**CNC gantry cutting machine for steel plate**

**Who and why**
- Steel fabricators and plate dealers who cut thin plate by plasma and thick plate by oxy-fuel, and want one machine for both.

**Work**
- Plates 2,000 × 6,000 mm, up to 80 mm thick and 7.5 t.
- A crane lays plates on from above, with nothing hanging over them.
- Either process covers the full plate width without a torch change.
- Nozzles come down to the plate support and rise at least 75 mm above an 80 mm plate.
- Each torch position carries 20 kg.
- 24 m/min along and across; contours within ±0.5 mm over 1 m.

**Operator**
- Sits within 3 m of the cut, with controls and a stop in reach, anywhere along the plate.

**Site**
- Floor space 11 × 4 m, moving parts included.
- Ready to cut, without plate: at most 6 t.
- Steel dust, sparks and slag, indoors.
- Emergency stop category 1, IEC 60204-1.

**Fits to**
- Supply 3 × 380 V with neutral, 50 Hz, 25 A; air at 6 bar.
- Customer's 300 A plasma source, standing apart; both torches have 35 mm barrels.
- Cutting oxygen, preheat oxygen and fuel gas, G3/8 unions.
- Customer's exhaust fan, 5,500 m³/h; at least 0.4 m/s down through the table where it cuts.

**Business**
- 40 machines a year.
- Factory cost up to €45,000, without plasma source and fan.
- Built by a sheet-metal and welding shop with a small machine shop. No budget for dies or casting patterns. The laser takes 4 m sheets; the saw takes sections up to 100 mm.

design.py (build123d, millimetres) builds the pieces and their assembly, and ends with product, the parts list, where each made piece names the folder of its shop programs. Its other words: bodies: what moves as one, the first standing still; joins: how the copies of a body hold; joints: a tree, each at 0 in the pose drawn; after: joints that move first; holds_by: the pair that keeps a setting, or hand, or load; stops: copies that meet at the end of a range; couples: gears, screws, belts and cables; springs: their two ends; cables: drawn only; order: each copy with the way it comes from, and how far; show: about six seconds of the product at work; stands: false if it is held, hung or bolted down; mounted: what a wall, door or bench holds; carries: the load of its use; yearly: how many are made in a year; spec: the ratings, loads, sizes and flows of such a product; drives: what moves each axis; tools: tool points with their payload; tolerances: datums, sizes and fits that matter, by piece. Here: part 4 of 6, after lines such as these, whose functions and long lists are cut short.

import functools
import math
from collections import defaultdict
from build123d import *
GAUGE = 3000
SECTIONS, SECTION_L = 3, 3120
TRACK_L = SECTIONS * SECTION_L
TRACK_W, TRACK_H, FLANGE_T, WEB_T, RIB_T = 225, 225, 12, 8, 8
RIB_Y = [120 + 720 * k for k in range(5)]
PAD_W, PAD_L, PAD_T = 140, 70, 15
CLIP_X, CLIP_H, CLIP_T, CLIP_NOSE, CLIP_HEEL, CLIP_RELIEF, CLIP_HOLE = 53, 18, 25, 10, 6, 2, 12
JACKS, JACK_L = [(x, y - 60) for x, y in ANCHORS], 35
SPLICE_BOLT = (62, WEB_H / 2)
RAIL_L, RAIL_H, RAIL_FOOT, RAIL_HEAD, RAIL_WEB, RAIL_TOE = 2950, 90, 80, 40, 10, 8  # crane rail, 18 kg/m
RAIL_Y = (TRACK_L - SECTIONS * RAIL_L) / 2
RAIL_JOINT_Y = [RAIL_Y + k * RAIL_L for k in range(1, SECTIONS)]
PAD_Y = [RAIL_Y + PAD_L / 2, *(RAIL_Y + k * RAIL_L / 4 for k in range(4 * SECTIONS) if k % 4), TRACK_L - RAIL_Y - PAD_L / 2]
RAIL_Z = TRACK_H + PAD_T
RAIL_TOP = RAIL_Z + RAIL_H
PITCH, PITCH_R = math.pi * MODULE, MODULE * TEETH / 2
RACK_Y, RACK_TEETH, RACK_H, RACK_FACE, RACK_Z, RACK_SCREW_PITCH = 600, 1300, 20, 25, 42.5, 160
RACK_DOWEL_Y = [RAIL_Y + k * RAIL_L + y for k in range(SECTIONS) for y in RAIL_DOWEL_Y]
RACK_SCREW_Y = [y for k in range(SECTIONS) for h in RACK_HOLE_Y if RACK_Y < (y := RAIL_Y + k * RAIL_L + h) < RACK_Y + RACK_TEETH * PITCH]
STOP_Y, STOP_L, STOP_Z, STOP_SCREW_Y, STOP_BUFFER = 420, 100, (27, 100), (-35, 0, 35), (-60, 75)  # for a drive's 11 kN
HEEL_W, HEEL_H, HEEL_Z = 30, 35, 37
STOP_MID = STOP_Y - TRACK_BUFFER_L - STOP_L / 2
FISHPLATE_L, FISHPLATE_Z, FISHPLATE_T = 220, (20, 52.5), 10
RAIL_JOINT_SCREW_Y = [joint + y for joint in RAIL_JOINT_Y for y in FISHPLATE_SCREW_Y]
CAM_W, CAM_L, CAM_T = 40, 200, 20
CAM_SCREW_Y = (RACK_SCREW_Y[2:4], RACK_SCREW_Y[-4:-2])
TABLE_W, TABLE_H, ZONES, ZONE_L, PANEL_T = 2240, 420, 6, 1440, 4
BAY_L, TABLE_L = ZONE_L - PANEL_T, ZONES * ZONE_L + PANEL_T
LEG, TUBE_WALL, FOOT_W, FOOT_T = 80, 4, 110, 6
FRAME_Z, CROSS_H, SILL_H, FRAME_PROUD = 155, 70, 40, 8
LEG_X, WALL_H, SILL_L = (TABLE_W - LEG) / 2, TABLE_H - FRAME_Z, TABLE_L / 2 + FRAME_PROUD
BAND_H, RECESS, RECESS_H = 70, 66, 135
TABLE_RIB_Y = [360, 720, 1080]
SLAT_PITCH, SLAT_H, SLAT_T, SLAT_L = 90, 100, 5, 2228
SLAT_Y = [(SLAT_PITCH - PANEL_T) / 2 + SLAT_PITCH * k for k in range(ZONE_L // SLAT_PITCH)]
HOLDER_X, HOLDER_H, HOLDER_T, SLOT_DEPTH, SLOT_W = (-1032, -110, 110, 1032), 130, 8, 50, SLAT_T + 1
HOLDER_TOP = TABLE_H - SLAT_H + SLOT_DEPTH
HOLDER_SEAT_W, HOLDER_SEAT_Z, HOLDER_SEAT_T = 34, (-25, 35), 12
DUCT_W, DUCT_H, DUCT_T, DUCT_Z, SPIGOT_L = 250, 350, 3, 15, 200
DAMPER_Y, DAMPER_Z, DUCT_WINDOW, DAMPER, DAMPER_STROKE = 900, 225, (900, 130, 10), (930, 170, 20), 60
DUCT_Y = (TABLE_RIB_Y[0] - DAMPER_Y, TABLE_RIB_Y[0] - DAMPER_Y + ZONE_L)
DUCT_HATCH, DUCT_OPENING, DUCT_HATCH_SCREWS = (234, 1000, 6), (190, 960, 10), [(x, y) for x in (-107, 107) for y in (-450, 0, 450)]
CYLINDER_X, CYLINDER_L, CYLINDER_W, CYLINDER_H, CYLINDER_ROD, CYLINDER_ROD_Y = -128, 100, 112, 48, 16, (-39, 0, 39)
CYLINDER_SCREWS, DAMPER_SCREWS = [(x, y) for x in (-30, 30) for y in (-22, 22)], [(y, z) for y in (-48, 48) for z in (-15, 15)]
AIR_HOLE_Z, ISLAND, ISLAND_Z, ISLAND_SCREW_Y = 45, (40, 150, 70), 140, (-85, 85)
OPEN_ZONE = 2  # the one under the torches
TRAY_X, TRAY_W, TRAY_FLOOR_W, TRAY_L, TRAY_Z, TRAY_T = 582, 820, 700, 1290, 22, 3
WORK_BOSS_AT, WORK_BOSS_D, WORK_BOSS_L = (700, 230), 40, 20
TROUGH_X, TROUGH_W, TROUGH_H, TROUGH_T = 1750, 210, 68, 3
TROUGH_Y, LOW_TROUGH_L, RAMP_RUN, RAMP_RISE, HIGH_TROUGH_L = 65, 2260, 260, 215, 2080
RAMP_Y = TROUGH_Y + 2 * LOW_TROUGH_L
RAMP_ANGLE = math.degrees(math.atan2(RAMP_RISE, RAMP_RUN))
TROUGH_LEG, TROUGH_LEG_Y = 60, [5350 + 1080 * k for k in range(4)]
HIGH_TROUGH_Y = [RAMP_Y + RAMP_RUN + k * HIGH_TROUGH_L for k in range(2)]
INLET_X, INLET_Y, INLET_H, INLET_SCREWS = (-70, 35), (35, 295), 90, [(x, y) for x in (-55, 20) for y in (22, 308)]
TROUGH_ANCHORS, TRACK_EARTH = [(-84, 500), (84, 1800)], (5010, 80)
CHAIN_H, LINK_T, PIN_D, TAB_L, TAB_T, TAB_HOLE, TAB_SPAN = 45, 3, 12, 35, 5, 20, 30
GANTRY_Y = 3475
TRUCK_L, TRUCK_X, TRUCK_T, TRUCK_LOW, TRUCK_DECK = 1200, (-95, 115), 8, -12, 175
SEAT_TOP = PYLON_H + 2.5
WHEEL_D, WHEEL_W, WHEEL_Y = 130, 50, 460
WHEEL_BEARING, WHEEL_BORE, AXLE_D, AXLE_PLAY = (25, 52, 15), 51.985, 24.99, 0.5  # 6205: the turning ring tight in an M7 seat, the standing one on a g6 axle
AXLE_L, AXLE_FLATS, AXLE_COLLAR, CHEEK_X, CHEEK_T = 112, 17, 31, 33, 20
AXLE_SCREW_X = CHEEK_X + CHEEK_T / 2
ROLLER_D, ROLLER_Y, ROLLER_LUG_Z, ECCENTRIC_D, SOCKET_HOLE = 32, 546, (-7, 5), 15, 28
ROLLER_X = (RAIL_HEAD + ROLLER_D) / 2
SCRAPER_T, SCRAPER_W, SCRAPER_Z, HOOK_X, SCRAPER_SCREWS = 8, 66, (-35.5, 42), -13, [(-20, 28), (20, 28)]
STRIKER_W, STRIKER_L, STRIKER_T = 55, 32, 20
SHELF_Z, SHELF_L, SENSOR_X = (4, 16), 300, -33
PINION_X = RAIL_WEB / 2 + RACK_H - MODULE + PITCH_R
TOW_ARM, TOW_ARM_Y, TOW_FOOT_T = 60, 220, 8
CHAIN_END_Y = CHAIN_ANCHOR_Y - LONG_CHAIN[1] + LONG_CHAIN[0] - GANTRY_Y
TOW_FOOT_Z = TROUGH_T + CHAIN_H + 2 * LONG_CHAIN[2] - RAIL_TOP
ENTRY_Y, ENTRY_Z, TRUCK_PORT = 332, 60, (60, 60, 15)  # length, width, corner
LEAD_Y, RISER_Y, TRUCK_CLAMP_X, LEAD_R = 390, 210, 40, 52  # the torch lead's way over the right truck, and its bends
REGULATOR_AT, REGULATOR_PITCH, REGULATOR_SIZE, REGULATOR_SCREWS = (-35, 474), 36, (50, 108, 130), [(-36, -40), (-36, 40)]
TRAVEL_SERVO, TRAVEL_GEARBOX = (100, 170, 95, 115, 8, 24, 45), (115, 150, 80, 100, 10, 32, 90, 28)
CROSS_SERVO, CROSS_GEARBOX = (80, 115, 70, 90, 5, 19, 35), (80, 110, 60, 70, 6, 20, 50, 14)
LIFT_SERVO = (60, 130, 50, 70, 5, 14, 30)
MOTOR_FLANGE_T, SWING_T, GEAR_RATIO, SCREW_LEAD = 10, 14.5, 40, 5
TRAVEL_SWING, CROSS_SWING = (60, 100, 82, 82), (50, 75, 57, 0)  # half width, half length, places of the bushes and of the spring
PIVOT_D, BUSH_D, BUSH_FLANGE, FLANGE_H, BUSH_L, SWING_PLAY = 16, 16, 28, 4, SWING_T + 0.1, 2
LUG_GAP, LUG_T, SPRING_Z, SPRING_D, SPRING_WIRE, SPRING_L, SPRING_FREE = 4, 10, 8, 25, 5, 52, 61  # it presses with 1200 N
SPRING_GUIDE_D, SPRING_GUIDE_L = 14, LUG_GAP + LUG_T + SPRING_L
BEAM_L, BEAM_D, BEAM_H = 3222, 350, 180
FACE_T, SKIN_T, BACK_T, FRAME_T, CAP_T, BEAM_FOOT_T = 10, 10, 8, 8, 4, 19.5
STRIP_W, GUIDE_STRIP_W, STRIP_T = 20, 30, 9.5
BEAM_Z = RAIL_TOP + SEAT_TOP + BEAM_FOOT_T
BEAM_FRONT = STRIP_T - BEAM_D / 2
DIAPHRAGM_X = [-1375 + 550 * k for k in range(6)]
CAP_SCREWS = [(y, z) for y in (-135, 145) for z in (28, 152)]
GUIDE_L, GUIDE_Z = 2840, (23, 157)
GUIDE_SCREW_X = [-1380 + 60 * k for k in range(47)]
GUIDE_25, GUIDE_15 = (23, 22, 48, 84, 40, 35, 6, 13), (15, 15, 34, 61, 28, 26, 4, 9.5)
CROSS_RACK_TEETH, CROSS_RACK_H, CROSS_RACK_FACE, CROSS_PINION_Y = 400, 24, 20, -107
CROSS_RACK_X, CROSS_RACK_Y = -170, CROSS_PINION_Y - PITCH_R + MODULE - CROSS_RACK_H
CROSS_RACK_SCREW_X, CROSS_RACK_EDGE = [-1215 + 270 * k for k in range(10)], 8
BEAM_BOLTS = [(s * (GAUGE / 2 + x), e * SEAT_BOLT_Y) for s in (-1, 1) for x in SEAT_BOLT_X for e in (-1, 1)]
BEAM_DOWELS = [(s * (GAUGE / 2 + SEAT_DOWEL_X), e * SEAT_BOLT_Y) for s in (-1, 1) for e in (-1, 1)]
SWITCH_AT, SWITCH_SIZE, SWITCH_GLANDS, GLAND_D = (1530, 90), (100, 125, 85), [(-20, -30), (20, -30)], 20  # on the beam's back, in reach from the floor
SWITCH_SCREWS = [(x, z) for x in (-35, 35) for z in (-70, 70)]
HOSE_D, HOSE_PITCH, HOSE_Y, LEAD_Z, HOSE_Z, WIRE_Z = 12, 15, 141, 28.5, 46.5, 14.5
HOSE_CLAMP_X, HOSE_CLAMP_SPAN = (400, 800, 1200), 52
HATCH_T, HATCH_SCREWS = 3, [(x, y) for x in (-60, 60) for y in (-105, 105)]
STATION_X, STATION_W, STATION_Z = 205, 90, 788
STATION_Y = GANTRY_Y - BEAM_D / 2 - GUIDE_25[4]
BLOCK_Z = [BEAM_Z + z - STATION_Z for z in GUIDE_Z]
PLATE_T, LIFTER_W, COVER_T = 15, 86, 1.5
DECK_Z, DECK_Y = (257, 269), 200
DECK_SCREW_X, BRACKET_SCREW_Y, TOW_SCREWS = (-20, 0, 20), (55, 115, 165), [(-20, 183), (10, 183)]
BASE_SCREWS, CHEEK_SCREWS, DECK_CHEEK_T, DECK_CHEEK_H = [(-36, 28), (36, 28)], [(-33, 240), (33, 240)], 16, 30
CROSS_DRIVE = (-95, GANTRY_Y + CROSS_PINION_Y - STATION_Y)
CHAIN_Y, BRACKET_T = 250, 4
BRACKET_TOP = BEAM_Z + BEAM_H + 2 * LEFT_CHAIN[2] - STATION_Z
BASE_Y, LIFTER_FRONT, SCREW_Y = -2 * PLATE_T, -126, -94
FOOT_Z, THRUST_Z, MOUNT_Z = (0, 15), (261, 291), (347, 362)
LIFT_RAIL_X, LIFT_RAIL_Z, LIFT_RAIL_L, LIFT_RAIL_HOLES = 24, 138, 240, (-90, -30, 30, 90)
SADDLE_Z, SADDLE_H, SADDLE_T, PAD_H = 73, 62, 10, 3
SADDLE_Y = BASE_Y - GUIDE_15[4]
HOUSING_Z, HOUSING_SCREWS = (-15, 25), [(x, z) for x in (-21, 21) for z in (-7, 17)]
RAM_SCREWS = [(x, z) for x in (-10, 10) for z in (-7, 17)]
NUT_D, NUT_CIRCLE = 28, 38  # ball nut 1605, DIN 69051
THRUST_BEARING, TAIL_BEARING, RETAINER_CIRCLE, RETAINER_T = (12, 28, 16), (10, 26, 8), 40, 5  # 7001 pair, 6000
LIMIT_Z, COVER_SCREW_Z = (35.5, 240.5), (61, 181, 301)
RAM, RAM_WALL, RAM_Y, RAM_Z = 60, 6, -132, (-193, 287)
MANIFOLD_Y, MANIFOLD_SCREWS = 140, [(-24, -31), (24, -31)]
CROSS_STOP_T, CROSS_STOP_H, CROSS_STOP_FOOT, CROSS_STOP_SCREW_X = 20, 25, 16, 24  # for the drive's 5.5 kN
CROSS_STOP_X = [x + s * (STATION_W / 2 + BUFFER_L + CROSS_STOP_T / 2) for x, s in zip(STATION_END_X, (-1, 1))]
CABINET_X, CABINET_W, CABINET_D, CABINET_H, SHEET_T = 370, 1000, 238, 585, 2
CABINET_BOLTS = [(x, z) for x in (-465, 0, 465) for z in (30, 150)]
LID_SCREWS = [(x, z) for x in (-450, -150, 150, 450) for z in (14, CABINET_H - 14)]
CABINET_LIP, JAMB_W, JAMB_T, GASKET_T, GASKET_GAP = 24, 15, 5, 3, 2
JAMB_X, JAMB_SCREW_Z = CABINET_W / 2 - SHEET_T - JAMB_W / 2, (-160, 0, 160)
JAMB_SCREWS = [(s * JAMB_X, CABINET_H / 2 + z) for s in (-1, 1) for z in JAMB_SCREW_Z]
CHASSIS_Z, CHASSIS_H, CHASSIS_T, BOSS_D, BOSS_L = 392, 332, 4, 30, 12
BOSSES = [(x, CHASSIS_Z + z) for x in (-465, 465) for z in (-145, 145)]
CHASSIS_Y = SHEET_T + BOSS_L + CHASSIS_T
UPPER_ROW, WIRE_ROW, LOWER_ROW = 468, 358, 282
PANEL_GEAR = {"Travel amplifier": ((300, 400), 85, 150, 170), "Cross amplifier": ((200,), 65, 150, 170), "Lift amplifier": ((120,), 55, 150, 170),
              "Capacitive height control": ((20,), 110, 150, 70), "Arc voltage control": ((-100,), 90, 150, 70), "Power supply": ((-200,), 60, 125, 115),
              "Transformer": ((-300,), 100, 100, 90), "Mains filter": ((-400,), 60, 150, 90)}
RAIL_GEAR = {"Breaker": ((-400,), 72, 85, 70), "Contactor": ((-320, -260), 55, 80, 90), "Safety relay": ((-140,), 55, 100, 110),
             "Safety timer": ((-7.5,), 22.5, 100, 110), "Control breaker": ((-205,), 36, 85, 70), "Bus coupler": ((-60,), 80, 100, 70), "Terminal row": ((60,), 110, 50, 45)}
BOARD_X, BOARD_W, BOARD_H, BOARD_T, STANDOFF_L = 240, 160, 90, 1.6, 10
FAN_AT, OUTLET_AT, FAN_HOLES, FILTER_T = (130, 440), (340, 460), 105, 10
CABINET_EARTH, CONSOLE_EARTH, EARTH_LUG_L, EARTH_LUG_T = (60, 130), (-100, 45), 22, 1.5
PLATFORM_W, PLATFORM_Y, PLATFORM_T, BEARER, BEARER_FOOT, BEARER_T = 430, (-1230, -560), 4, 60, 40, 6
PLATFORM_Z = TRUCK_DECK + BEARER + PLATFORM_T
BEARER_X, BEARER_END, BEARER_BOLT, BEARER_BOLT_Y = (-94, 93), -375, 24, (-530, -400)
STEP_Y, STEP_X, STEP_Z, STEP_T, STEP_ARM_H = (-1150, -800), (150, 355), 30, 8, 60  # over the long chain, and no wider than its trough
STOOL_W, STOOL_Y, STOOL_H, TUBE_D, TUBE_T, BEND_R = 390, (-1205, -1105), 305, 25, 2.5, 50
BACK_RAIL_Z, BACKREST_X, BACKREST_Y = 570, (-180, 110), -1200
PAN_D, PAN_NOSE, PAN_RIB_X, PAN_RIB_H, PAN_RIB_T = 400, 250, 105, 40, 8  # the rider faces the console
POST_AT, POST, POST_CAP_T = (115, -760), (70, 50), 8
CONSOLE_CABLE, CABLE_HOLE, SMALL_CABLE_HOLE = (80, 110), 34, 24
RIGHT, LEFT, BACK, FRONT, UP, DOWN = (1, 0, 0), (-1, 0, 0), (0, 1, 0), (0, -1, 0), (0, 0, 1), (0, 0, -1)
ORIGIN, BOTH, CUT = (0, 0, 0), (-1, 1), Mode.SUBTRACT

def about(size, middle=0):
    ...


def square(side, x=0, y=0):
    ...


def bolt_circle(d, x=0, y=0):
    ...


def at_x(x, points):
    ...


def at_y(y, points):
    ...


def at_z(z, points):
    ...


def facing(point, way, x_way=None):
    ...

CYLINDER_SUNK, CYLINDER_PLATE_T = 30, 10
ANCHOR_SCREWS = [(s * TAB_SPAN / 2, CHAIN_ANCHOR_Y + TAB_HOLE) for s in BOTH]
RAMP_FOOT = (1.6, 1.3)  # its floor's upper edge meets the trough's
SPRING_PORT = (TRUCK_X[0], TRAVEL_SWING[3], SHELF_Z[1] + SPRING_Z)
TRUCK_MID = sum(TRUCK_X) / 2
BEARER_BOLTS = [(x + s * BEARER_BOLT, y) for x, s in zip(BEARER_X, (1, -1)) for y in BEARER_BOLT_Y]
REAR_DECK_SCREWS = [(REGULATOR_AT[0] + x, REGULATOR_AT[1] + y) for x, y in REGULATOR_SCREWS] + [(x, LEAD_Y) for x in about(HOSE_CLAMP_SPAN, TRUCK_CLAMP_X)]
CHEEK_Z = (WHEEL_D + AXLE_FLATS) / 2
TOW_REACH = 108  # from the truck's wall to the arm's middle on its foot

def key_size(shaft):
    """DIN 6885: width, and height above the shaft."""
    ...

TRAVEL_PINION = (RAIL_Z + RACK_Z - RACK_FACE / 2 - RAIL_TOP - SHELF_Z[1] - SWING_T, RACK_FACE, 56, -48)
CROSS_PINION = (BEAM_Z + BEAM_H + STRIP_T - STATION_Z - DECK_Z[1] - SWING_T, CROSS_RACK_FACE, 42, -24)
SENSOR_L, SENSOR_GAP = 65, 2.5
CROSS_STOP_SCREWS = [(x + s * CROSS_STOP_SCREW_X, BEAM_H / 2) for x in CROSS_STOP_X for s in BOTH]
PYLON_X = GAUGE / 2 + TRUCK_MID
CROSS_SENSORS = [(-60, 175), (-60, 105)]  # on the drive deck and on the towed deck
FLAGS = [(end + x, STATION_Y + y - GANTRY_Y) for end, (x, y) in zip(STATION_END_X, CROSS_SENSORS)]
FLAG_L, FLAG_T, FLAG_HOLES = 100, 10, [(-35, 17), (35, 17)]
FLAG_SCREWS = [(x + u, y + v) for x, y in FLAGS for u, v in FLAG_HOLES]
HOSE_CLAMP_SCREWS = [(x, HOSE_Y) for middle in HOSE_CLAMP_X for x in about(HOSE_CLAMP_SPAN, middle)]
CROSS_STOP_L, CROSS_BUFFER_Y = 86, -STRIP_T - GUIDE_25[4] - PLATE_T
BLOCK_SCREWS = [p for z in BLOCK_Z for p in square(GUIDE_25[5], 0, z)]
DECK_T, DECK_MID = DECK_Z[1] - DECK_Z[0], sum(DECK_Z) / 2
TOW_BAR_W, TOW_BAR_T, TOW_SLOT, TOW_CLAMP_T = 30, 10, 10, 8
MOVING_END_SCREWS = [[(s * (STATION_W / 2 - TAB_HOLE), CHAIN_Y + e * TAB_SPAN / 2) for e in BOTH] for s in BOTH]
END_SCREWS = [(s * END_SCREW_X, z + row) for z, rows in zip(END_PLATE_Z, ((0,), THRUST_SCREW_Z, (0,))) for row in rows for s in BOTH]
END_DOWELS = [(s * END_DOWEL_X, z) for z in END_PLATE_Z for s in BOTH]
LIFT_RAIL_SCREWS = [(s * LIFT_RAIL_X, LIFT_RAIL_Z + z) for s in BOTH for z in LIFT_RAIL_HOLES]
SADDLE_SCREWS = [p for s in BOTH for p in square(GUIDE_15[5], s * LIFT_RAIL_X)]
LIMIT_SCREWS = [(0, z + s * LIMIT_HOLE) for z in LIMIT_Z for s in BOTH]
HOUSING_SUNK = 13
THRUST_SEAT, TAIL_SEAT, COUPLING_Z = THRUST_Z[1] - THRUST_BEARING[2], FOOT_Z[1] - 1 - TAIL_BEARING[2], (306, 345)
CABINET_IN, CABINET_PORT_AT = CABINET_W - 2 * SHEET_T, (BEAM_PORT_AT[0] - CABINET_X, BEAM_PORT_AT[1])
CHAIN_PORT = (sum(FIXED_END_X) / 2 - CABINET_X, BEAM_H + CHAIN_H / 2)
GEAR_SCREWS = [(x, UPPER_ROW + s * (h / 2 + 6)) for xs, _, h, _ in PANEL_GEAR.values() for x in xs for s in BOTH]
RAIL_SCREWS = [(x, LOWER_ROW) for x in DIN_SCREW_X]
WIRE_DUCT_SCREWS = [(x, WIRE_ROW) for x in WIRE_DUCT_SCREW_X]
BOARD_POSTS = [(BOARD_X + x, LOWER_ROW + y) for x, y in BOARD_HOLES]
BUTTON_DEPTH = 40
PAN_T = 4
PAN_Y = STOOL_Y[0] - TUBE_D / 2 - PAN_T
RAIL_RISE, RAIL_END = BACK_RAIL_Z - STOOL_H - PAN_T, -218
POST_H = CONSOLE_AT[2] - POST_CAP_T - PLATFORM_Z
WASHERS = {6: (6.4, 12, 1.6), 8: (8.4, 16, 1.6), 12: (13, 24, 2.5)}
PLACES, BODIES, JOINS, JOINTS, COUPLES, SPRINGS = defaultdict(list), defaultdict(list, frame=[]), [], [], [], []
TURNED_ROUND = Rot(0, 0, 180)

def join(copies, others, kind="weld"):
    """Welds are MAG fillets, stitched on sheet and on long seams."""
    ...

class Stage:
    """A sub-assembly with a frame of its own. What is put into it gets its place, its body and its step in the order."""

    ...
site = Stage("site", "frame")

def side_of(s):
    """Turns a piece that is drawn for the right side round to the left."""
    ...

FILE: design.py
def build_track(s, hand):
    x, soles = s * GAUGE / 2, []
    for k in range(SECTIONS):
        section = Stage(f"{hand} track section {k + 1}", "frame", Pos(x, k * SECTION_L, 0))
        sole = section.put("Track sole")
        web = section.put("Track web", [(0, 0, FLANGE_T)], weld=sole)
        flange = section.put("Track flange", [(0, 0, TRACK_H - FLANGE_T)], weld=web)
        ends = [RIB_T / 2] * (k > 0) + [SECTION_L - RIB_T / 2] * (k < SECTIONS - 1)
        for e in BOTH:
            for name, ys in (("Track rib", RIB_Y), ("Splice plate", ends)):
                section.put(name, [Pos(0, y, FLANGE_T) * side_of(e) for y in ys], (e, 0, 0), 120, weld=sole + web + flange)
        for name, ys in (("Rail pad", PAD_Y), ("Joint pad", RAIL_JOINT_Y)):
            if pads := [(0, y % SECTION_L, TRACK_H) for y in ys if y // SECTION_L == k]:
                section.put(name, pads, weld=flange)
        section.screws(f"Hex bolt M12x{JACK_L}", at_z(JACK_L, JACKS[:2]), UP, travel=20, then=(-60, 0, 0))
        section.screws(f"Hex bolt M12x{JACK_L}", at_z(JACK_L, JACKS[2:]), UP, travel=20, then=(60, 0, 0))
        if s > 0 and k == TRACK_EARTH[0] // SECTION_L:
            foot = Vector(WEB_T / 2, TRACK_EARTH[0] % SECTION_L, TRACK_EARTH[1])
            section.put("Chassis boss", [facing(foot, RIGHT)], RIGHT, 120, weld=web)
            section.put("Earth lug", [facing(foot + Vector(BOSS_L, 0), RIGHT, UP)], RIGHT, 120)
            section.screws("Cap screw M6x10", [foot + Vector(BOSS_L + EARTH_LUG_T, 0)], RIGHT, travel=120)
        site.fit(section)
        soles += sole
    for e in BOTH:
        aside, splices = (e * 100, 0, 0), [Vector(x + e * SPLICE_BOLT[0], k * SECTION_L, FLANGE_T + SPLICE_BOLT[1]) for k in range(1, SECTIONS)]
        for name, way in (("Hex bolt M12x35", FRONT), ("Nut M12", BACK)):
            site.screws(name, [p + Vector(way) * RIB_T for p in splices], way, travel=37, then=aside)
    rails = [site.put("Crane rail", [(x, RAIL_Y + k * RAIL_L, RAIL_Z)], travel=120)[0] for k in range(SECTIONS)]
    clips = [(e, (x + e * CLIP_X, y)) for y in PAD_Y + [v for joint in RAIL_JOINT_Y for v in about(PAD_L, joint)] for e in BOTH]
    site.put("Rail clip", [Pos(*p, RAIL_Z) * side_of(e) for e, p in clips], travel=100)
    site.screws("Hex bolt M10x30", at_z(RAIL_Z + CLIP_H, [p for _, p in clips]), UP)
    inner, outer, z, inward, outward = x - s * RAIL_WEB / 2, x + s * RAIL_WEB / 2, RAIL_Z + RACK_Z, (-s, 0, 0), (s, 0, 0)
    rack = site.put("Travel rack", [Pos(outer, RACK_Y, z) * Rot(0, 90 - 90 * s, 0)], outward, 120)
    cam_y = CAM_SCREW_Y[0] + CAM_SCREW_Y[1]
    site.screws("Cap screw M6x20", [(inner, y, z) for y in RACK_SCREW_Y if y not in cam_y], inward)
    site.put("Fishplate", [Pos(inner, y, RAIL_Z) * side_of(s) for y in RAIL_JOINT_Y], inward, 18, then=(0, 0, 120))
    site.screws("Cap screw M8x30", [(inner - s * FISHPLATE_T, y, z) for y in RAIL_JOINT_SCREW_Y], inward)
    for y in RACK_DOWEL_Y:
        join(site.screws("Dowel 8x20", [(inner + s * 20, y, z)], inward, travel=120), rack + [rails[int((y - RAIL_Y) // RAIL_L)]], "press")
    site.put("Limit cam", [Pos(inner, sum(ys) / 2, z) * side_of(s) for ys in CAM_SCREW_Y], inward, 120)
    site.screws("Cap screw M6x60", [(inner - s * CAM_W, y, z) for y in cam_y], inward)
    buffers = []
    for y, e, end in ((STOP_MID, 1, "front"), (TRACK_L - STOP_MID, -1, "rear")):
        stop = Stage(f"{hand} {end} stop", "frame", Pos(x, y, RAIL_Z) * side_of(s))
        heel = stop.put("Stop heel", [(-RAIL_WEB / 2, 0, HEEL_Z)])
        stop.put("End stop", [(STOP_BUFFER[0], 0, 0)], LEFT, weld=heel)
        buffers += stop.screws("Track buffer", at_y(e * s * STOP_L / 2, [STOP_BUFFER]), (0, e * s, 0), travel=30)
        site.fit(stop, path=[(0, e * 60, 0), (-s * 120, 0, 0)])
        site.screws("Cap screw M12x30", [(outer, y + v, z) for v in STOP_SCREW_Y], outward)
    return {"soles": soles, "rails": rails, "rack": rack[0], "buffers": buffers}


BAY_Y = [k * ZONE_L + PANEL_T + BAY_L / 2 for k in range(ZONES)]
DUCT_FRAMES = [Pos(-TABLE_W / 2, k * ZONE_L + DAMPER_Y, DUCT_Z) for k in range(ZONES)]
SPIGOT_FRAME = DUCT_FRAMES[-1] * Pos(0, DUCT_Y[1] + SPIGOT_L / 2, 0)


def build_damper(table, k):
    """Hatch, cylinder and damper of one zone. The controller opens the zone that the torches are over."""
    name, lift = f"damper {k + 1}", DAMPER_STROKE * (k == OPEN_ZONE)
    unit, face = Stage(f"{name} unit", "frame", DUCT_FRAMES[k]), -DUCT_T - lift
    hatch = unit.put("Duct hatch", [(-DUCT_W / 2, 0, DUCT_H)])
    unit.put("Cylinder hanger", [(CYLINDER_X, 0, DAMPER_Z + CYLINDER_H / 2)], DOWN, weld=hatch)
    cylinder = unit.step(unit.place("Damper cylinder", [(CYLINDER_X, 0, DAMPER_Z)]) + unit.place("Damper cylinder rod", [(face - DUCT_T, 0, DAMPER_Z)], name), DOWN)
    unit.screws("Cap screw M6x25", [(CYLINDER_X + x, y, DAMPER_Z - CYLINDER_H / 2 + CYLINDER_SUNK) for x, y in CYLINDER_SCREWS], DOWN, travel=60)
    unit.put("Zone damper", [(face, 0, DAMPER_Z)], RIGHT, body=name)
    unit.screws("Button screw M6x12", [(face, y, DAMPER_Z + z) for y, z in DAMPER_SCREWS], RIGHT, name)
    table.fit(unit, path=[(-35, 0, 0)] * (not lift) + [(0, 0, 300)])
    table.screws("Button screw M6x12", [unit.point((x - DUCT_W / 2, y, DUCT_H + PANEL_T)) for x, y in DUCT_HATCH_SCREWS], UP)
    JOINTS.append({"name": name, "type": "slide", "on": "frame", "moves": name, "at": unit.point((CYLINDER_X, 0, DAMPER_Z)), "axis": LEFT, "range": [-lift, DAMPER_STROKE - lift]})
    return cylinder


def build_table():
    table = Stage("table frame", "frame")
    end = LEG / 2 - FRAME_PROUD
    rows = [min(max(k * ZONE_L / 2 + PANEL_T / 2, end), TABLE_L - end) for k in range(2 * ZONES + 1)]
    crosses = table.put("Cross tube", [(0, y, FRAME_Z - CROSS_H / 2) for y in rows[::2]])
    sills, legs = {}, {}
    for s in BOTH:
        for half in (0, 1):
            meets = sills[s, 0] + crosses[4:] if half else crosses[:4]
            sills[s, half] = table.put("Sill", [(s * LEG_X, half * SILL_L - FRAME_PROUD, FRAME_Z - SILL_H / 2)], (s, 0, 0), 100, weld=meets)
    for k, y in enumerate(rows):
        for s in BOTH:
            legs[s * LEG_X, y] = table.place("Table leg", [(s * LEG_X, y, FOOT_T)])[0]
            join([legs[s * LEG_X, y]], sills[s, k > ZONES])
        if k % 2 == 0:
            legs[0, y] = table.place("Middle leg", [(0, y, FOOT_T)])[0]
            join([legs[0, y]], [crosses[k // 2]])
    table.step(list(legs.values()), DOWN)
    feet = table.put("Foot plate", at_z(0, legs), DOWN)
    JOINS.extend([foot, leg, "weld"] for foot, leg in zip(feet, legs.values()))
    walls = [table.put("Partition" if 0 < k < ZONES else "End panel", [(0, k * ZONE_L, FRAME_Z)], weld=[cross])[0] for k, cross in enumerate(crosses)]
    seats, ducts = [], []
    for k, middle in enumerate(BAY_Y):
        ends, half = walls[k:k + 2], k >= ZONES / 2
        table.put("Centre deck", [(0, middle, FRAME_Z)], travel=300, weld=ends)
        for s, name, ribs in ((-1, "Port panel", TABLE_RIB_Y[:1]), (1, "Side panel", TABLE_RIB_Y)):
            edge = Pos(s * TABLE_W / 2, middle, FRAME_Z) * side_of(s)
            panel = table.put(name, [edge], travel=300, weld=ends + sills[s, half])
            table.put("Table rib", [Pos(s * TABLE_W / 2, k * ZONE_L + y, FRAME_Z) * side_of(s) for y in ribs], (s, 0, 0), 80, weld=panel)
            table.put("Tray ledge", [edge * Pos(-RECESS - PANEL_T, 0, 0)], travel=300, weld=ends + panel)
        seats.append([table.put("Holder seat", [(x, middle + e * (BAY_L - HOLDER_SEAT_T) / 2, HOLDER_TOP - HOLDER_H) for x in HOLDER_X], travel=250, weld=[wall])
                      for e, wall in zip(BOTH, ends)])
    for k, frame in enumerate(DUCT_FRAMES):
        floor = table.put("Duct floor", [frame], LEFT, weld=[f"Port panel-{k + 1}", walls[k + 1]] + ducts[:1])
        join(table.put("Duct grommet", [frame * facing((0, 0, AIR_HOLE_Z), RIGHT)], RIGHT, 20, then=(0, 0, -100)), floor, "snap")
        ducts = floor + table.put("Fume duct", [frame], LEFT, 300, weld=floor + ducts[1:])
        if k == 0:
            table.put("Duct cap", [frame * Pos(0, DUCT_Y[0], 0)], FRONT, weld=ducts)
    for turn, sheet in zip((0, 180), ducts):
        spigot = table.put("Duct spigot", [SPIGOT_FRAME * Pos(-DUCT_W / 2, 0, DUCT_H / 2) * Rot(0, turn, 0)], BACK, SPIGOT_L + 20, weld=[sheet])
    join(spigot, ["Duct spigot-1"])
    table.put("Valve island", [SPIGOT_FRAME * Pos(0, 0, ISLAND_Z)], RIGHT)
    table.screws("Button screw M6x12", [(SPIGOT_FRAME * Pos(5, y, ISLAND_Z)).position for y in ISLAND_SCREW_Y], RIGHT)
    table.put("Work boss", [facing(*at_y(TABLE_L, [WORK_BOSS_AT]), BACK)], BACK, 100, weld=walls[-1:])
    table.screws("Washer M12", at_y(TABLE_L + WORK_BOSS_L, [WORK_BOSS_AT]), BACK, travel=100)
    table.screws("Hex bolt M12x20", at_y(TABLE_L + WORK_BOSS_L + WASHERS[12][2], [WORK_BOSS_AT]), BACK, travel=100)
    cylinders = [build_damper(table, k) for k in range(ZONES)]
    site.fit(table, travel=500)
    holders, slats = [], []
    for k, middle in enumerate(BAY_Y):
        for s in BOTH:
            tray = Stage(f"slag tray {2 * k + 1 + (s > 0)}", "frame", Pos(s * TRAY_X, middle, TRAY_Z))
            trough_body = tray.put("Slag tray")
            tray.put("Tray side", [side_of(e) for e in BOTH], travel=150, weld=trough_body)
            tray.put("Tray lug", [side_of(e) * Pos(0, TRAY_T - TRAY_L / 2, TRAY_T) for e in BOTH], travel=150, weld=trough_body)
            join(trough_body, crosses[k:k + 2], "rests")
            site.fit(tray, travel=450)
        join(site.put("Slag ridge", [(0, middle, FRAME_Z + TRAY_T)], travel=300), [f"Centre deck-{k + 1}"], "rests")
        holders.append(site.put("Slat holder", [(x, middle - BAY_L / 2, HOLDER_TOP) for x in HOLDER_X], travel=200))
        for holder, *pair in zip(holders[k], *seats[k]):
            join([holder], pair, "rests")
    for k, middle in enumerate(BAY_Y):
        row = site.put("Slat", [(0, middle - BAY_L / 2 + y, TABLE_H - SLAT_H) for y in SLAT_Y], travel=120)
        join(row, holders[k], "rests")
        slats += row
    for k in range(1, ZONES):  # between the holders' ends
        slats += site.put("Slat", [(0, k * ZONE_L + PANEL_T / 2, TABLE_H - SLAT_H)], travel=120)
        join(slats[-1:], [walls[k]], "rests")
    return feet, slats, cylinders


def build_trough():
    low = site.put("Front trough", [(TROUGH_X, TROUGH_Y, 0)], travel=100)
    rear = Stage("rear trough", "frame", Pos(TROUGH_X, 0, 0))
    anchor = rear.put("Anchor trough", [(0, TROUGH_Y + LOW_TROUGH_L, 0)])
    join(rear.put("Clinch stud M6x16", at_z(0, ANCHOR_SCREWS), DOWN), anchor, "press")
    last = rear.put("Trough ramp", [Pos(0, RAMP_Y + RAMP_FOOT[0], RAMP_FOOT[1]) * Rot(RAMP_ANGLE, 0, 0)], BACK, weld=anchor)
    feet = []
    for k, (start, inlet) in enumerate(zip(HIGH_TROUGH_Y, ("Inlet connector", "Gas inlet"))):
        last = rear.put("High trough", [(0, start, RAMP_RISE)], BACK, weld=last)
        for y in TROUGH_LEG_Y[2 * k:2 * k + 2]:
            feet += rear.put("Foot plate", [(0, y, 0)], DOWN, weld=rear.put("Trough leg", [(0, y, FOOT_T)], DOWN, weld=last))
        studs = [(x, start + y) for x, y in INLET_SCREWS]
        join(rear.put("Clinch stud M6x16", [facing(p, DOWN) for p in at_z(RAMP_RISE + TROUGH_T, studs)], travel=100), last, "press")
        rear.put(inlet, [(0, start, RAMP_RISE)], DOWN)
        rear.screws("Nyloc nut M6", at_z(RAMP_RISE - TAB_T, studs), DOWN)
    site.fit(rear, travel=400)
    return low + anchor + feet


def build_drive(parent, kind, name, frame, shelf, gearbox, servo, swing, pinion_sizes, phase, motor_turn, path):
    """Swing plate, gearbox, pinion, mesh spring and motor. frame: under the swing plate, on the pinion's axis, with the rack toward -x."""
    face, top, (wide, _, bush_y, spring_y) = Pos(0, 0, SWING_T), SWING_T + gearbox[1], swing
    fitted = Stage(name, parent.body, parent.frame * frame)
    fitted.steps = parent.steps
    join(fitted.put(f"Dowel {PIVOT_D}x26", [(-PITCH_R, -bush_y, -DECK_T)], travel=30), shelf, "press")
    body = fitted.hinge(f"{name} swing", parent.body, (-PITCH_R, -bush_y, 0), DOWN, range=[0, round(math.degrees(SWING_PLAY / math.hypot(PITCH_R, 2 * bush_y)), 2)])
    drive = Stage(f"{name} drive", body, fitted.frame)
    out, rotor = (drive.hinge(f"{name} {part}", body, ORIGIN, UP) for part in ("pinion", "rotor"))
    spun = face * Rot(0, 0, phase)
    drive.put(f"{kind} swing plate")
    _, hub, shaft = drive.step(drive.place(f"{kind} gearbox", [face]) + drive.place(f"{kind} gearbox input", [face], rotor)
                               + drive.place(f"{kind} gearbox output", [spun], out), UP, 100)
    drive.screws(f"Cap screw M{gearbox[4]}x{30 if gearbox[4] > 6 else 25}", at_z(0, bolt_circle(gearbox[3])), DOWN)
    wheel = drive.put(f"{kind} pinion", [spun], DOWN, 100, out)[0]
    key_top = gearbox[5] / 2 + key_size(gearbox[5])[1]
    drive.screws("Set screw M6x8", [(spun * Pos(key_top + 8, 0, pinion_sizes[3])).position], tuple((Rot(0, 0, phase) * Pos(*RIGHT)).position), out)
    parent.fit(drive, path=path)
    holes = [(0, e * bush_y) for e in BOTH]
    fitted.put("Swing bush", at_z(0, holes), travel=20)
    fitted.screws("Cap screw M10x30", at_z(BUSH_L + FLANGE_H, holes), UP)
    seat, end = ((-wide - length, spring_y, SPRING_Z) for length in (LUG_GAP + LUG_T, SPRING_GUIDE_L))
    spring = fitted.screws("Mesh spring", [seat], LEFT, travel=100)
    fitted.screws("Spring guide", [(-wide, spring_y, SPRING_Z)], LEFT, body, 100)
    fitted.screws("Cap screw M8x80", [Vector(end) - Vector(FLANGE_H, 0)], LEFT, body)
    SPRINGS.append({"copy": spring[0], "from": [parent.body, fitted.point(seat)], "to": [body, fitted.point(end)]})
    flange = [Pos(0, 0, top) * Rot(0, 0, motor_turn)]
    motor = drive.place(f"{kind} motor", flange) + drive.place(f"{kind} motor rotor", flange, rotor)
    screws = drive.place(f"Cap screw M{servo[4]}x25", at_z(top + MOTOR_FLANGE_T, bolt_circle(servo[3])))
    later = [{"put": copies, "path": [fitted.way(v) for v in ((0, 0, rise), (-25, 0, 0), (0, 0, 500))]} for copies, rise in ((motor, 50), (screws, 200))]
    join([hub], motor[1:], "clamp")
    return {"motor": motor, "motor steps": later, "pinion": wheel, "joint": out,
            "reducer": {"follows": rotor, "drive": out, "ratio": GEAR_RATIO, "between": [hub, shaft], "unit": True}}


def lug_place(swing):
    return Pos(-swing[0] - LUG_GAP, swing[3], 0)


def mesh(drive, joint, rack, sense):
    COUPLES.extend([{"follows": drive["joint"], "drive": joint, "ratio": sense * math.degrees(1 / PITCH_R), "between": [drive["pinion"], rack]}, drive["reducer"]])


def build_wheel(truck, name, y, rail):
    axle = Stage(f"{name} set", "gantry", truck.frame * facing((0, y, WHEEL_D / 2), RIGHT, BACK))
    spin = axle.hinge(name, "gantry", ORIGIN, UP)
    axle.put("Axle")
    wheel = axle.put("Wheel", travel=100, body=spin)
    for way in (UP, DOWN):
        _, outer = axle.unit([("Wheel bearing inner", None), ("Wheel bearing outer", spin)], facing(Vector(way) * (WHEEL_W / 2 - WHEEL_BEARING[2]), way), way)
        join([outer], wheel, "press")
        axle.put("Axle spacer", [facing(Vector(way) * WHEEL_W / 2, way)], way)
    truck.fit(axle, DOWN, 180)
    truck.screws("Cap screw M8x30", [(e * AXLE_SCREW_X, y, CHEEK_Z - AXLE_FLATS) for e in BOTH], DOWN)
    COUPLES.append({"follows": spin, "drive": "travel", "between": [wheel[0], rail], "friction": True})


def build_truck(s, hand, track):
    truck = Stage(f"{hand} truck", "gantry", Pos(s * GAUGE / 2, GANTRY_Y, RAIL_TOP) * side_of(s))

    def rail_under(y):
        return track["rails"][int((GANTRY_Y + s * y - RAIL_Y) // RAIL_L)]

    hoods = []
    for e, name in ((-1, "Platform hood" if s > 0 else "Left rear hood"), (1, "Right rear hood" if s > 0 else "Truck hood")):
        hoods += truck.put(name, [Pos(TRUCK_MID, 0, 0) * side_of(e)], RIGHT, 220)
        for x in (-AXLE_SCREW_X, AXLE_SCREW_X):
            truck.put("Axle cheek", [(x, e * WHEEL_Y, CHEEK_Z)], DOWN, 200, weld=hoods[-1:])
    wall = inner_wall = truck.put("Inner wall", way=LEFT, weld=hoods)
    strikers = [truck.put("Striker", [(TRUCK_X[0], e * (TRUCK_L - STRIKER_L) / 2, TRUCK_LOW)], DOWN, weld=wall + [hood])[0] for e, hood in zip(BOTH, hoods)]
    drive_frame = Pos(PINION_X, 0, SHELF_Z[1])
    inside = truck.put("Drive shelf", way=RIGHT, travel=220, weld=wall)
    truck.put("Spring lug", [drive_frame * lug_place(TRAVEL_SWING)], RIGHT, 150, weld=inside)
    lugs = [(0, e * ROLLER_Y, 0) for e in BOTH]
    if s > 0:
        truck.put("Inner roller lug", lugs, DOWN, weld=wall)
    seats = truck.put("Beam seat", [Pos(TRUCK_MID, 0, SEAT_TOP) * side_of(e) for e in BOTH], RIGHT, 220, weld=wall)
    wall = truck.put(f"{hand.capitalize()} outer wall", way=RIGHT, weld=hoods + inside + seats)
    truck.put("Pinion guard", way=DOWN, weld=wall)
    if s > 0:
        truck.put("Outer roller lug", lugs, DOWN, weld=wall)
        arm = truck.put("Tow arm", [Pos(TRUCK_X[1] + TOW_REACH / 2, TOW_ARM_Y, TOW_FOOT_Z + TOW_FOOT_T + TOW_REACH / 2) * Rot(0, 45, 0)], RIGHT, weld=wall)
        truck.put("Tow foot", [(TROUGH_X - GAUGE / 2, CHAIN_END_Y, TOW_FOOT_Z)], DOWN, weld=arm)
        join(truck.screws("Hood grommet", at_y(-TRUCK_L / 2, [CONSOLE_CABLE]), FRONT), hoods[:1], "snap")
        join(truck.put("Truck grommet", [facing((TRUCK_X[1], ENTRY_Y, ENTRY_Z), RIGHT, BACK)], RIGHT), wall, "snap")
        truck.put("Gas regulators", [(*REGULATOR_AT, TRUCK_DECK)])
        truck.put("Hose clamp", [(TRUCK_CLAMP_X, LEAD_Y, TRUCK_DECK)])
        truck.screws("Button screw M6x12", at_z(TRUCK_DECK + TAB_T, REAR_DECK_SCREWS), UP)
    truck.put("Limit sensor", [(SENSOR_X, 0, RACK_Z + CAM_T / 2 + SENSOR_GAP - RAIL_H)], DOWN)
    truck.put("Thin nut M12x1", [(SENSOR_X, 0, SHELF_Z[1])], travel=500)
    for e in BOTH:
        end = "front" if e * s < 0 else "rear"
        build_wheel(truck, f"{hand} {end} wheel", e * WHEEL_Y, rail_under(e * WHEEL_Y))
        for x, flank in ((-ROLLER_X, "inner"), (ROLLER_X, "outer")) if s > 0 else ():  # the right truck guides, the left one floats
            at = (x, e * ROLLER_Y, ROLLER_LUG_Z[0])
            spin = truck.hinge(f"{end} {flank} guide roller", "gantry", at, UP)
            truck.unit([("Guide roller stud", None), ("Guide roller", spin)], at, DOWN)
            truck.put("Nut M12x1.5", [(*at[:2], ROLLER_LUG_Z[1])], travel=200)
            join(truck.put("Hood plug", [(*at[:2], TRUCK_DECK)]), [hoods[e > 0]], "snap")
    phase = 180 - s * math.degrees((RACK_Y - GANTRY_Y) % PITCH / PITCH_R)
    drive = build_drive(truck, "Travel", f"{hand} travel", drive_frame, inside, TRAVEL_GEARBOX, TRAVEL_SERVO, TRAVEL_SWING, TRAVEL_PINION, phase, 0, [(0, 0, 85), (150, 0, 0)])
    mesh(drive, "travel", track["rack"], s)
    join(truck.screws("Hood plug", [SPRING_PORT], LEFT), inner_wall, "snap")
    site.fit(truck)
    truck.steps = site.steps
    for e in BOTH:
        truck.put("Rail scraper", [(0, e * (TRUCK_L + SCRAPER_T) / 2, 0)], LEFT)
        truck.screws("Cap screw M8x16", at_y(e * (TRUCK_L / 2 + SCRAPER_T), SCRAPER_SCREWS), (0, e, 0))
    return {"stage": truck, "strikers": strikers[::s], "seats": seats[::s], **drive}


def build_lifter(station, kind):
    body, name = station.body, kind.lower()
    slide = f"{name} slide"
    lifter = Stage(f"{name} lifter", body, station.frame)
    spin = lifter.hinge(f"{name} screw", body, (0, SCREW_Y, 0), UP)

    def axis(z):
        return 0, SCREW_Y, z

    def on_base(x, z):
        return facing((x, BASE_Y, z), FRONT, UP)

    base = lifter.put("Lifter base", [(0, BASE_Y, 0)])
    join(lifter.screws("Dowel 4x16", at_y(BASE_Y + 9, END_DOWELS), FRONT), base, "press")
    lifter.put("Lift guide rail", [on_base(s * LIFT_RAIL_X, LIFT_RAIL_Z) for s in BOTH], FRONT)
    lifter.screws("Cap screw M4x20", at_y(BASE_Y - GUIDE_15[7], LIFT_RAIL_SCREWS), FRONT, travel=30)
    lifter.put("Lift limit sensor", [(0, BASE_Y, z) for z in LIMIT_Z], FRONT)
    lifter.screws("Cap screw M4x20", at_y(BASE_Y - 10, LIMIT_SCREWS), FRONT, travel=40)
    blocks = lifter.place("Lift guide block", [on_base(s * LIFT_RAIL_X, SADDLE_Z) for s in BOTH], slide)
    lifter.step(blocks, UP, 330)
    lifter.steps.append(lifter.steps.pop(1))  # the dowels follow the blocks, which slide over their places
    saddle = lifter.put("Saddle", [(0, SADDLE_Y, SADDLE_Z)], FRONT, body=slide)
    lifter.screws("Cap screw M4x10", [(x, SADDLE_Y - 5, SADDLE_Z + z) for x, z in SADDLE_SCREWS], FRONT, slide, 20)

    spindle, nut_z = Stage(f"{name} spindle", body, station.frame), SADDLE_Z + HOUSING_Z[0]
    screw, nut = spindle.step(spindle.place("Ball screw", [axis(0)], spin) + spindle.place("Ball nut", [axis(nut_z)], slide))
    spindle.put("Nut housing", [axis(SADDLE_Z)], UP, 280, slide)
    spindle.screws("Cap screw M5x20", at_z(nut_z - 10, bolt_circle(NUT_CIRCLE, 0, SCREW_Y)), DOWN, slide, 60)
    tail = spindle.unit([("Tail bearing inner", spin), ("Tail bearing outer", None)], axis(TAIL_SEAT), DOWN)
    join(tail[:1], [screw], "press")
    foot = spindle.put("Lifter foot", [axis(FOOT_Z[0])], DOWN)
    plate = spindle.put("Thrust plate", [axis(THRUST_Z[0])])
    spindle.unit([("Thrust bearing inner", spin), ("Thrust bearing outer", None)], axis(THRUST_SEAT))
    spindle.put("Lock nut", [axis(THRUST_Z[1])], body=spin)
    spindle.put("Bearing retainer", [axis(THRUST_Z[1])])
    spindle.screws("Cap screw M4x12", at_z(THRUST_Z[1] + RETAINER_T, bolt_circle(RETAINER_CIRCLE, 0, SCREW_Y)), UP)
    pads = []
    for z, way, seat in ((FOOT_Z[1], DOWN, foot), (THRUST_Z[0], UP, plate)):
        pads += spindle.put("Stroke pad", [facing((0, SADDLE_Y - SADDLE_T / 2, z), way, RIGHT)], BACK)
        join(pads[-1:], seat, "glue")
    coupling = spindle.put("Coupling", [axis(COUPLING_Z[0])], body=spin)
    lifter.fit(spindle, FRONT, 100)
    lifter.screws("Cap screw M5x60", [(x, RAM_Y + HOUSING_SUNK, SADDLE_Z + z) for x, z in HOUSING_SCREWS], FRONT, slide, 80)
    lifter.put("Motor plate", [axis(MOUNT_Z[0])], FRONT, 120)
    lifter.screws("Cap screw M6x20", at_y(-PLATE_T - 7, END_SCREWS), BACK, travel=30)
    motor = lifter.unit([(f"{kind} lift motor", None), (f"{kind} lift motor rotor", spin)], axis(MOUNT_Z[1]))
    lifter.screws("Cap screw M5x20", at_z(MOUNT_Z[1] + MOTOR_FLANGE_T, bolt_circle(LIFT_SERVO[3], 0, SCREW_Y)), UP)
    join(coupling, [screw, motor[1]], "clamp")
    for s in BOTH:
        lifter.put("Lifter cover", [Pos(0, 0, MOUNT_Z[1] / 2) * Rot(0, 90 - 90 * s, 0)], (s, 0, 0))
        lifter.screws("Button screw M4x8", [(s * (LIFTER_W / 2 + COVER_T), BASE_Y + PLATE_T / 2, z) for z in COVER_SCREW_Z], (s, 0, 0))
    lifter.put("Ram", [(0, RAM_Y - RAM / 2, 0)], FRONT, body=slide)
    lifter.screws("Cap screw M6x16", [(x, RAM_Y - RAM_WALL, SADDLE_Z + z) for x, z in RAM_SCREWS], FRONT, slide, 80)
    station.fit(lifter, FRONT, 60)
    station.screws("Cap screw M6x25", at_y(0, BASE_SCREWS), BACK)
    COUPLES.append({"follows": spin, "drive": f"{name} lift", "ratio": -360 / SCREW_LEAD, "between": [screw, nut], "unit": True})
    return {"motor": motor, "saddle": saddle[0], "pads": pads}


CROSS_DRIVE_FRAME = Pos(*CROSS_DRIVE, DECK_Z[1]) * Rot(0, 0, 90)
CROSS_SENSOR_Z = BEAM_Z + BEAM_H + FLAG_T + SENSOR_GAP - STATION_Z


def build_station(s, kind, body):
    station = Stage(f"{kind.lower()} station", body, Pos(s * STATION_X, STATION_Y, STATION_Z))
    plate = station.put("Carriage plate")
    station.put("Cross guide block", [facing((0, GUIDE_25[4], z), FRONT, RIGHT) for z in BLOCK_Z], BACK)
    station.screws("Cap screw M6x16", at_y(6.3 - PLATE_T, BLOCK_SCREWS), FRONT, travel=25)
    lift = build_lifter(station, kind)
    deck = Stage(f"{kind.lower()} deck", body, station.frame)
    top = deck.put("Drive deck" if s < 0 else "Towed deck", [(0, 0, DECK_Z[0])])
    deck.put("Deck cheek", [(0, 0, DECK_Z[0])], DOWN, weld=top)
    if s < 0:
        deck.put("Spring lug", [CROSS_DRIVE_FRAME * lug_place(CROSS_SWING)], weld=top)
    else:
        deck.put("Gas manifold", [(0, MANIFOLD_Y, DECK_Z[1])])
        deck.screws("Cap screw M6x16", [(x, MANIFOLD_Y + y, DECK_Z[1] + 5) for x, y in MANIFOLD_SCREWS], UP)
    deck.put("Limit sensor", [(*CROSS_SENSORS[s > 0], CROSS_SENSOR_Z)], DOWN)
    deck.put("Thin nut M12x1", [(*CROSS_SENSORS[s > 0], DECK_Z[1])])
    bracket = deck.put("Chain bracket", [(0, 0, DECK_Z[0])], RIGHT, 120)
    deck.clinch(6, at_z(BRACKET_TOP - BRACKET_T, MOVING_END_SCREWS[s > 0]), DOWN, bracket, (0, 150, 0))
    deck.screws("Cap screw M5x12", [(LIFTER_W / 2 + BRACKET_T, y, DECK_MID) for y in BRACKET_SCREW_Y], RIGHT)
    station.fit(deck, BACK, 100)
    station.screws("Cap screw M8x45", at_y(DECK_CHEEK_T, CHEEK_SCREWS), BACK)
    station.screws("Cap screw M6x25", [(x, -PLATE_T / 2, DECK_Z[1]) for x in DECK_SCREW_X], UP)
    return {"stage": station, "plate": plate[0], "lift": lift, "deck": top}

def build_beam(stations, trucks):
    beam = Stage("beam", "gantry", Pos(0, GANTRY_Y, BEAM_Z))
    front = -BEAM_D / 2
    bottom = beam.put("Beam bottom")
    face = beam.put("Beam face", [(0, BEAM_FRONT, 0)], FRONT, 200, weld=bottom)
    frames = beam.put("Diaphragm", [(x, 0, 0) for x in DIAPHRAGM_X], travel=200, weld=bottom + face)
    frames = frames + beam.put("Beam end frame", [(s * (BEAM_L - FRAME_T) / 2, 0, 0) for s in BOTH], travel=200, weld=bottom + face)
    back = beam.put("Beam back", [(0, BEAM_D / 2, 0)], BACK, weld=bottom + frames)
    top = beam.put("Beam top", [(0, 0, BEAM_H)], weld=face + back)
    strip_y = CROSS_RACK_Y + CROSS_RACK_EDGE
    beam.put("Rack strip", [(CROSS_RACK_X, strip_y, BEAM_H)], weld=top + face)
    beam.put("Guide strip", [(0, front, z) for z in GUIDE_Z], FRONT, weld=face)
    feet = beam.put("Beam foot", [(s * PYLON_X, 0, 0) for s in BOTH], DOWN, weld=bottom)
    beam.put("Cross guide rail", [facing((0, front, z), FRONT, RIGHT) for z in GUIDE_Z], FRONT)
    beam.screws("Cap screw M6x20", [(x, front - GUIDE_25[7], z) for z in GUIDE_Z for x in GUIDE_SCREW_X], FRONT, travel=40)
    rack = beam.put("Cross rack", [Pos(CROSS_RACK_X, CROSS_RACK_Y, BEAM_H + STRIP_T) * TURNED_ROUND])
    beam.screws("Cap screw M6x20", [(CROSS_RACK_X + x, strip_y, BEAM_H + STRIP_T + CROSS_RACK_FACE - 9) for x in CROSS_RACK_SCREW_X], UP, travel=35)
    beam.put("Limit flag", at_z(BEAM_H, FLAGS))
    beam.screws("Button screw M6x16", at_z(BEAM_H + FLAG_T, FLAG_SCREWS), UP)
    beam.put("Hose clamp", [(x, HOSE_Y, BEAM_H) for x in HOSE_CLAMP_X])
    beam.screws("Button screw M6x12", at_z(BEAM_H + TAB_T, HOSE_CLAMP_SCREWS), UP)
    beam.put("Main switch", at_y(BEAM_D / 2, [SWITCH_AT]), BACK)
    beam.screws("Button screw M6x12", [(SWITCH_AT[0] + x, BEAM_D / 2 + TAB_T, SWITCH_AT[1] + z) for x, z in SWITCH_SCREWS], BACK)
    plasma, gas = (station["stage"] for station in stations)
    for s, stage in zip(BOTH, (plasma, gas)):
        beam.fit(stage, (s, 0, 0), 1600)
        stage.steps = beam.steps
    phase = 180 - math.degrees((CROSS_DRIVE[0] - STATION_X - CROSS_RACK_X) % PITCH / PITCH_R)
    drive = build_drive(plasma, "Cross", "cross", CROSS_DRIVE_FRAME, stations[0]["deck"], CROSS_GEARBOX, CROSS_SERVO, CROSS_SWING, CROSS_PINION, phase, 90, [(0, 0, 80)])
    beam.steps += drive["motor steps"]
    mesh(drive, "cross", rack[0], -1)
    plasma.put("Tow bar", [(STATION_X, TOW_SCREWS[0][1], DECK_Z[0])], BACK, 250)
    plasma.screws("Cap screw M8x20", at_z(DECK_Z[1], TOW_SCREWS), UP)
    gas.put("Tow clamp", [(0, TOW_SCREWS[0][1], DECK_Z[0] - TOW_BAR_T)], BACK, 250)
    gas.screws("Cap screw M8x30", at_z(DECK_Z[1], TOW_SCREWS), UP)
    beam.put("Cross stop", [(x, BEAM_FRONT, BEAM_H / 2) for x in CROSS_STOP_X], FRONT)
    beam.screws("Cap screw M8x25", at_y(BEAM_FRONT - CROSS_STOP_FOOT, CROSS_STOP_SCREWS), FRONT, travel=80)
    buffers = [beam.screws("Buffer", [(x - s * CROSS_STOP_T / 2, BEAM_FRONT + CROSS_BUFFER_Y, BEAM_H / 2)], (-s, 0, 0), travel=25)[0] for x, s in zip(CROSS_STOP_X, BOTH)]
    site.fit(beam, travel=400)
    beam.steps = site.steps
    beam.screws("Cap screw M12x50", at_z(SKIN_T, BEAM_BOLTS), UP, travel=230)
    dowels = beam.put("Dowel 10x30", at_z(-BEAM_FOOT_T - 15, BEAM_DOWELS), travel=230)
    for k, (dowel, seat) in enumerate(zip(dowels, trucks[0]["seats"] + trucks[1]["seats"])):
        join([dowel], [seat, feet[k // 2]], "press")
    join(beam.put("Blanking plug", at_z(BEAM_H, BEAM_BOLTS + BEAM_DOWELS)), top, "snap")
    for s, truck in zip(BOTH, trucks):
        site.steps += truck["motor steps"]
        beam.put("Beam hatch", [(s * PYLON_X, 0, BEAM_H)])
        beam.screws("Button screw M6x12", [(s * PYLON_X + x, y, BEAM_H + HATCH_T) for x, y in HATCH_SCREWS], UP)
        beam.put("Beam cap", [(s * (BEAM_L + CAP_T) / 2, 0, 0)], (s, 0, 0))
        beam.screws("Button screw M6x12", at_x(s * (BEAM_L / 2 + CAP_T), CAP_SCREWS), (s, 0, 0))
    return buffers, drive


def fit_button(stage, name, point, way):
    button = stage.screws(name, [point], way, travel=BUTTON_DEPTH + 5)
    stage.screws("Panel nut", [Vector(point) - Vector(way) * SHEET_T], tuple(-Vector(way)), travel=BUTTON_DEPTH)
    return button


def build_cabinet():
    cabinet = Stage("cabinet", "gantry", Pos(CABINET_X, GANTRY_Y + BEAM_D / 2, BEAM_Z))
    body, wall = cabinet.put("Cabinet body"), CABINET_W / 2
    cabinet.clinch(4, at_y(CABINET_D - SHEET_T, LID_SCREWS), FRONT, body, (CABINET_W, 0, 0))
    cabinet.put("Chassis boss", [facing(p, BACK) for p in at_y(SHEET_T, BOSSES)], BACK, 250, weld=body)
    for s, name in ((-1, "Cabinet fan side"), (1, "Cabinet side")):
        side = cabinet.put(name, [(s * (wall - SHEET_T / 2), 0, 0)], (s, 0, 0), weld=body)
        cabinet.put("Cabinet jamb", [(s * JAMB_X, CABINET_D, CABINET_H / 2)], BACK, weld=body + side)
    cabinet.earth_stud(*at_y(0, [CABINET_EARTH]), BACK, UP, body, SHEET_T, (0, CABINET_D, 0))
    join(cabinet.put("Entry grommet", at_y(0, [CHAIN_PORT]), FRONT), body, "snap")

    chassis = Stage("chassis", "gantry", cabinet.frame * Pos(0, CHASSIS_Y, 0))
    chassis.put("Chassis plate", [(0, 0, CHASSIS_Z)])
    strip = chassis.put("Din strip", [(0, 0, LOWER_ROW)], BACK)
    chassis.screws("Button screw M4x6", at_y(1, RAIL_SCREWS), BACK)
    for name, (xs, *_) in RAIL_GEAR.items():
        join(chassis.put(name, [(x, 0, LOWER_ROW) for x in xs], BACK, 130), strip, "snap")
    for name, (xs, *_) in PANEL_GEAR.items():
        chassis.put(name, [(x, 0, UPPER_ROW) for x in xs], BACK, 180)
    chassis.put("Wire duct", [(0, 0, WIRE_ROW)], BACK, 180)
    chassis.screws("Button screw M4x6", at_y(2, GEAR_SCREWS + WIRE_DUCT_SCREWS), BACK)
    chassis.screws("Board spacer", at_y(0, BOARD_POSTS), BACK)
    chassis.put("Output board", [facing((BOARD_X, STANDOFF_L, LOWER_ROW), BACK, LEFT)], BACK, 180)
    chassis.screws("Cap screw M3x6", at_y(STANDOFF_L + BOARD_T, BOARD_POSTS), BACK)
    cabinet.fit(chassis, BACK)
    cabinet.screws("Cap screw M6x10", at_y(CHASSIS_Y, BOSSES), BACK)
    cabinet.put("Cabinet fan", [facing((SHEET_T - wall, *FAN_AT), RIGHT, BACK)], RIGHT, 20, then=(0, 200, 0))
    cabinet.put("Air filter", [facing((-wall, *FAN_AT), LEFT, BACK)], LEFT)
    cabinet.screws("Cap screw M4x20", at_x(-wall - FILTER_T, square(FAN_HOLES, *FAN_AT)), LEFT)
    site.fit(cabinet, BACK, 100)
    cabinet.steps = site.steps
    cabinet.screws("Washer M8", at_y(SHEET_T, CABINET_BOLTS), BACK)
    cabinet.screws("Cap screw M8x12", at_y(SHEET_T + WASHERS[8][2], CABINET_BOLTS), BACK)
    join(cabinet.put("Beam grommet", [facing(*at_y(SHEET_T, [CABINET_PORT_AT]), BACK, RIGHT)], BACK, 260), ["Beam back-1"], "snap")
    join(cabinet.put("Lid gasket", [(0, CABINET_D, 0)], BACK), body, "glue")
    lid, outlet = Stage("cabinet lid", "gantry", cabinet.frame * Pos(0, CABINET_D + GASKET_GAP, 0)), square(FAN_HOLES, *OUTLET_AT)
    lid.clinch(4, at_y(0, outlet), FRONT, lid.put("Cabinet lid"), None)
    lid.put("Air filter", [facing(*at_y(SHEET_T, [OUTLET_AT]), BACK, RIGHT)], BACK)
    lid.screws("Cap screw M4x20", at_y(SHEET_T + FILTER_T, outlet), BACK)
    site.fit(lid, BACK, 60)
    cabinet.screws("Button screw M4x10", at_y(CABINET_D + GASKET_GAP + SHEET_T, LID_SCREWS + JAMB_SCREWS), BACK)
    return cabinet


def build_platform(truck):
    platform = Stage("platform", "gantry", truck.frame)
    deck = platform.put("Platform", [(TRUCK_MID, PLATFORM_Y[0], PLATFORM_Z)])
    under = deck
    for name, x in zip(("Inner bearer", "Outer bearer"), BEARER_X):
        under = under + platform.put(name, [(x, PLATFORM_Y[0], TRUCK_DECK)], DOWN, 80, weld=deck)
    platform.put("Platform front", [(TRUCK_MID, PLATFORM_Y[0], PLATFORM_Z)], FRONT, weld=deck)
    arms = platform.put("Step arm", [(0, y, TRUCK_DECK) for y in STEP_Y], DOWN, 80, weld=under)
    platform.put("Step tread", [(0, sum(STEP_Y) / 2, STEP_Z)], DOWN, weld=arms)
    platform.put("Handrail", [Pos(TRUCK_MID - (PLATFORM_W + TUBE_D) / 2, sum(STEP_Y) / 2, TRUCK_DECK - STEP_ARM_H) * Rot(0, 0, 90)], LEFT, weld=deck + arms)
    post = platform.put("Console post", [(*POST_AT, PLATFORM_Z)], weld=deck)
    platform.put("Post cap", [(*POST_AT, PLATFORM_Z + POST_H)], weld=post)
    hoops = platform.put("Seat hoop", [(TRUCK_MID, y, PLATFORM_Z) for y in STOOL_Y], weld=deck)
    seat_z = PLATFORM_Z + STOOL_H + PAN_T
    pan = platform.put("Seat pan", [(TRUCK_MID, PAN_Y, seat_z)], weld=hoops)
    platform.put("Seat rib", [(TRUCK_MID + s * PAN_RIB_X, PAN_Y, seat_z - PAN_T) for s in BOTH], DOWN, weld=pan + hoops)
    rest = platform.put("Backrest", [(TRUCK_MID, BACKREST_Y, seat_z)], weld=pan)
    tube = platform.put("Back tube", [(TRUCK_MID, BACKREST_Y, seat_z)], travel=300, weld=pan + rest)
    join(platform.screws("Tube plug", [(TRUCK_MID + RAIL_END, BACKREST_Y, seat_z + RAIL_RISE)], LEFT), tube, "press")
    join(platform.screws("Post grommet", [(*POST_AT, PLATFORM_Z - PLATFORM_T)], DOWN, travel=80), deck, "snap")
    site.fit(platform, FRONT, 400)
    platform.steps = site.steps
    platform.screws("Cap screw M8x16", at_z(TRUCK_DECK + BEARER_T, BEARER_BOLTS), UP)
    return pan
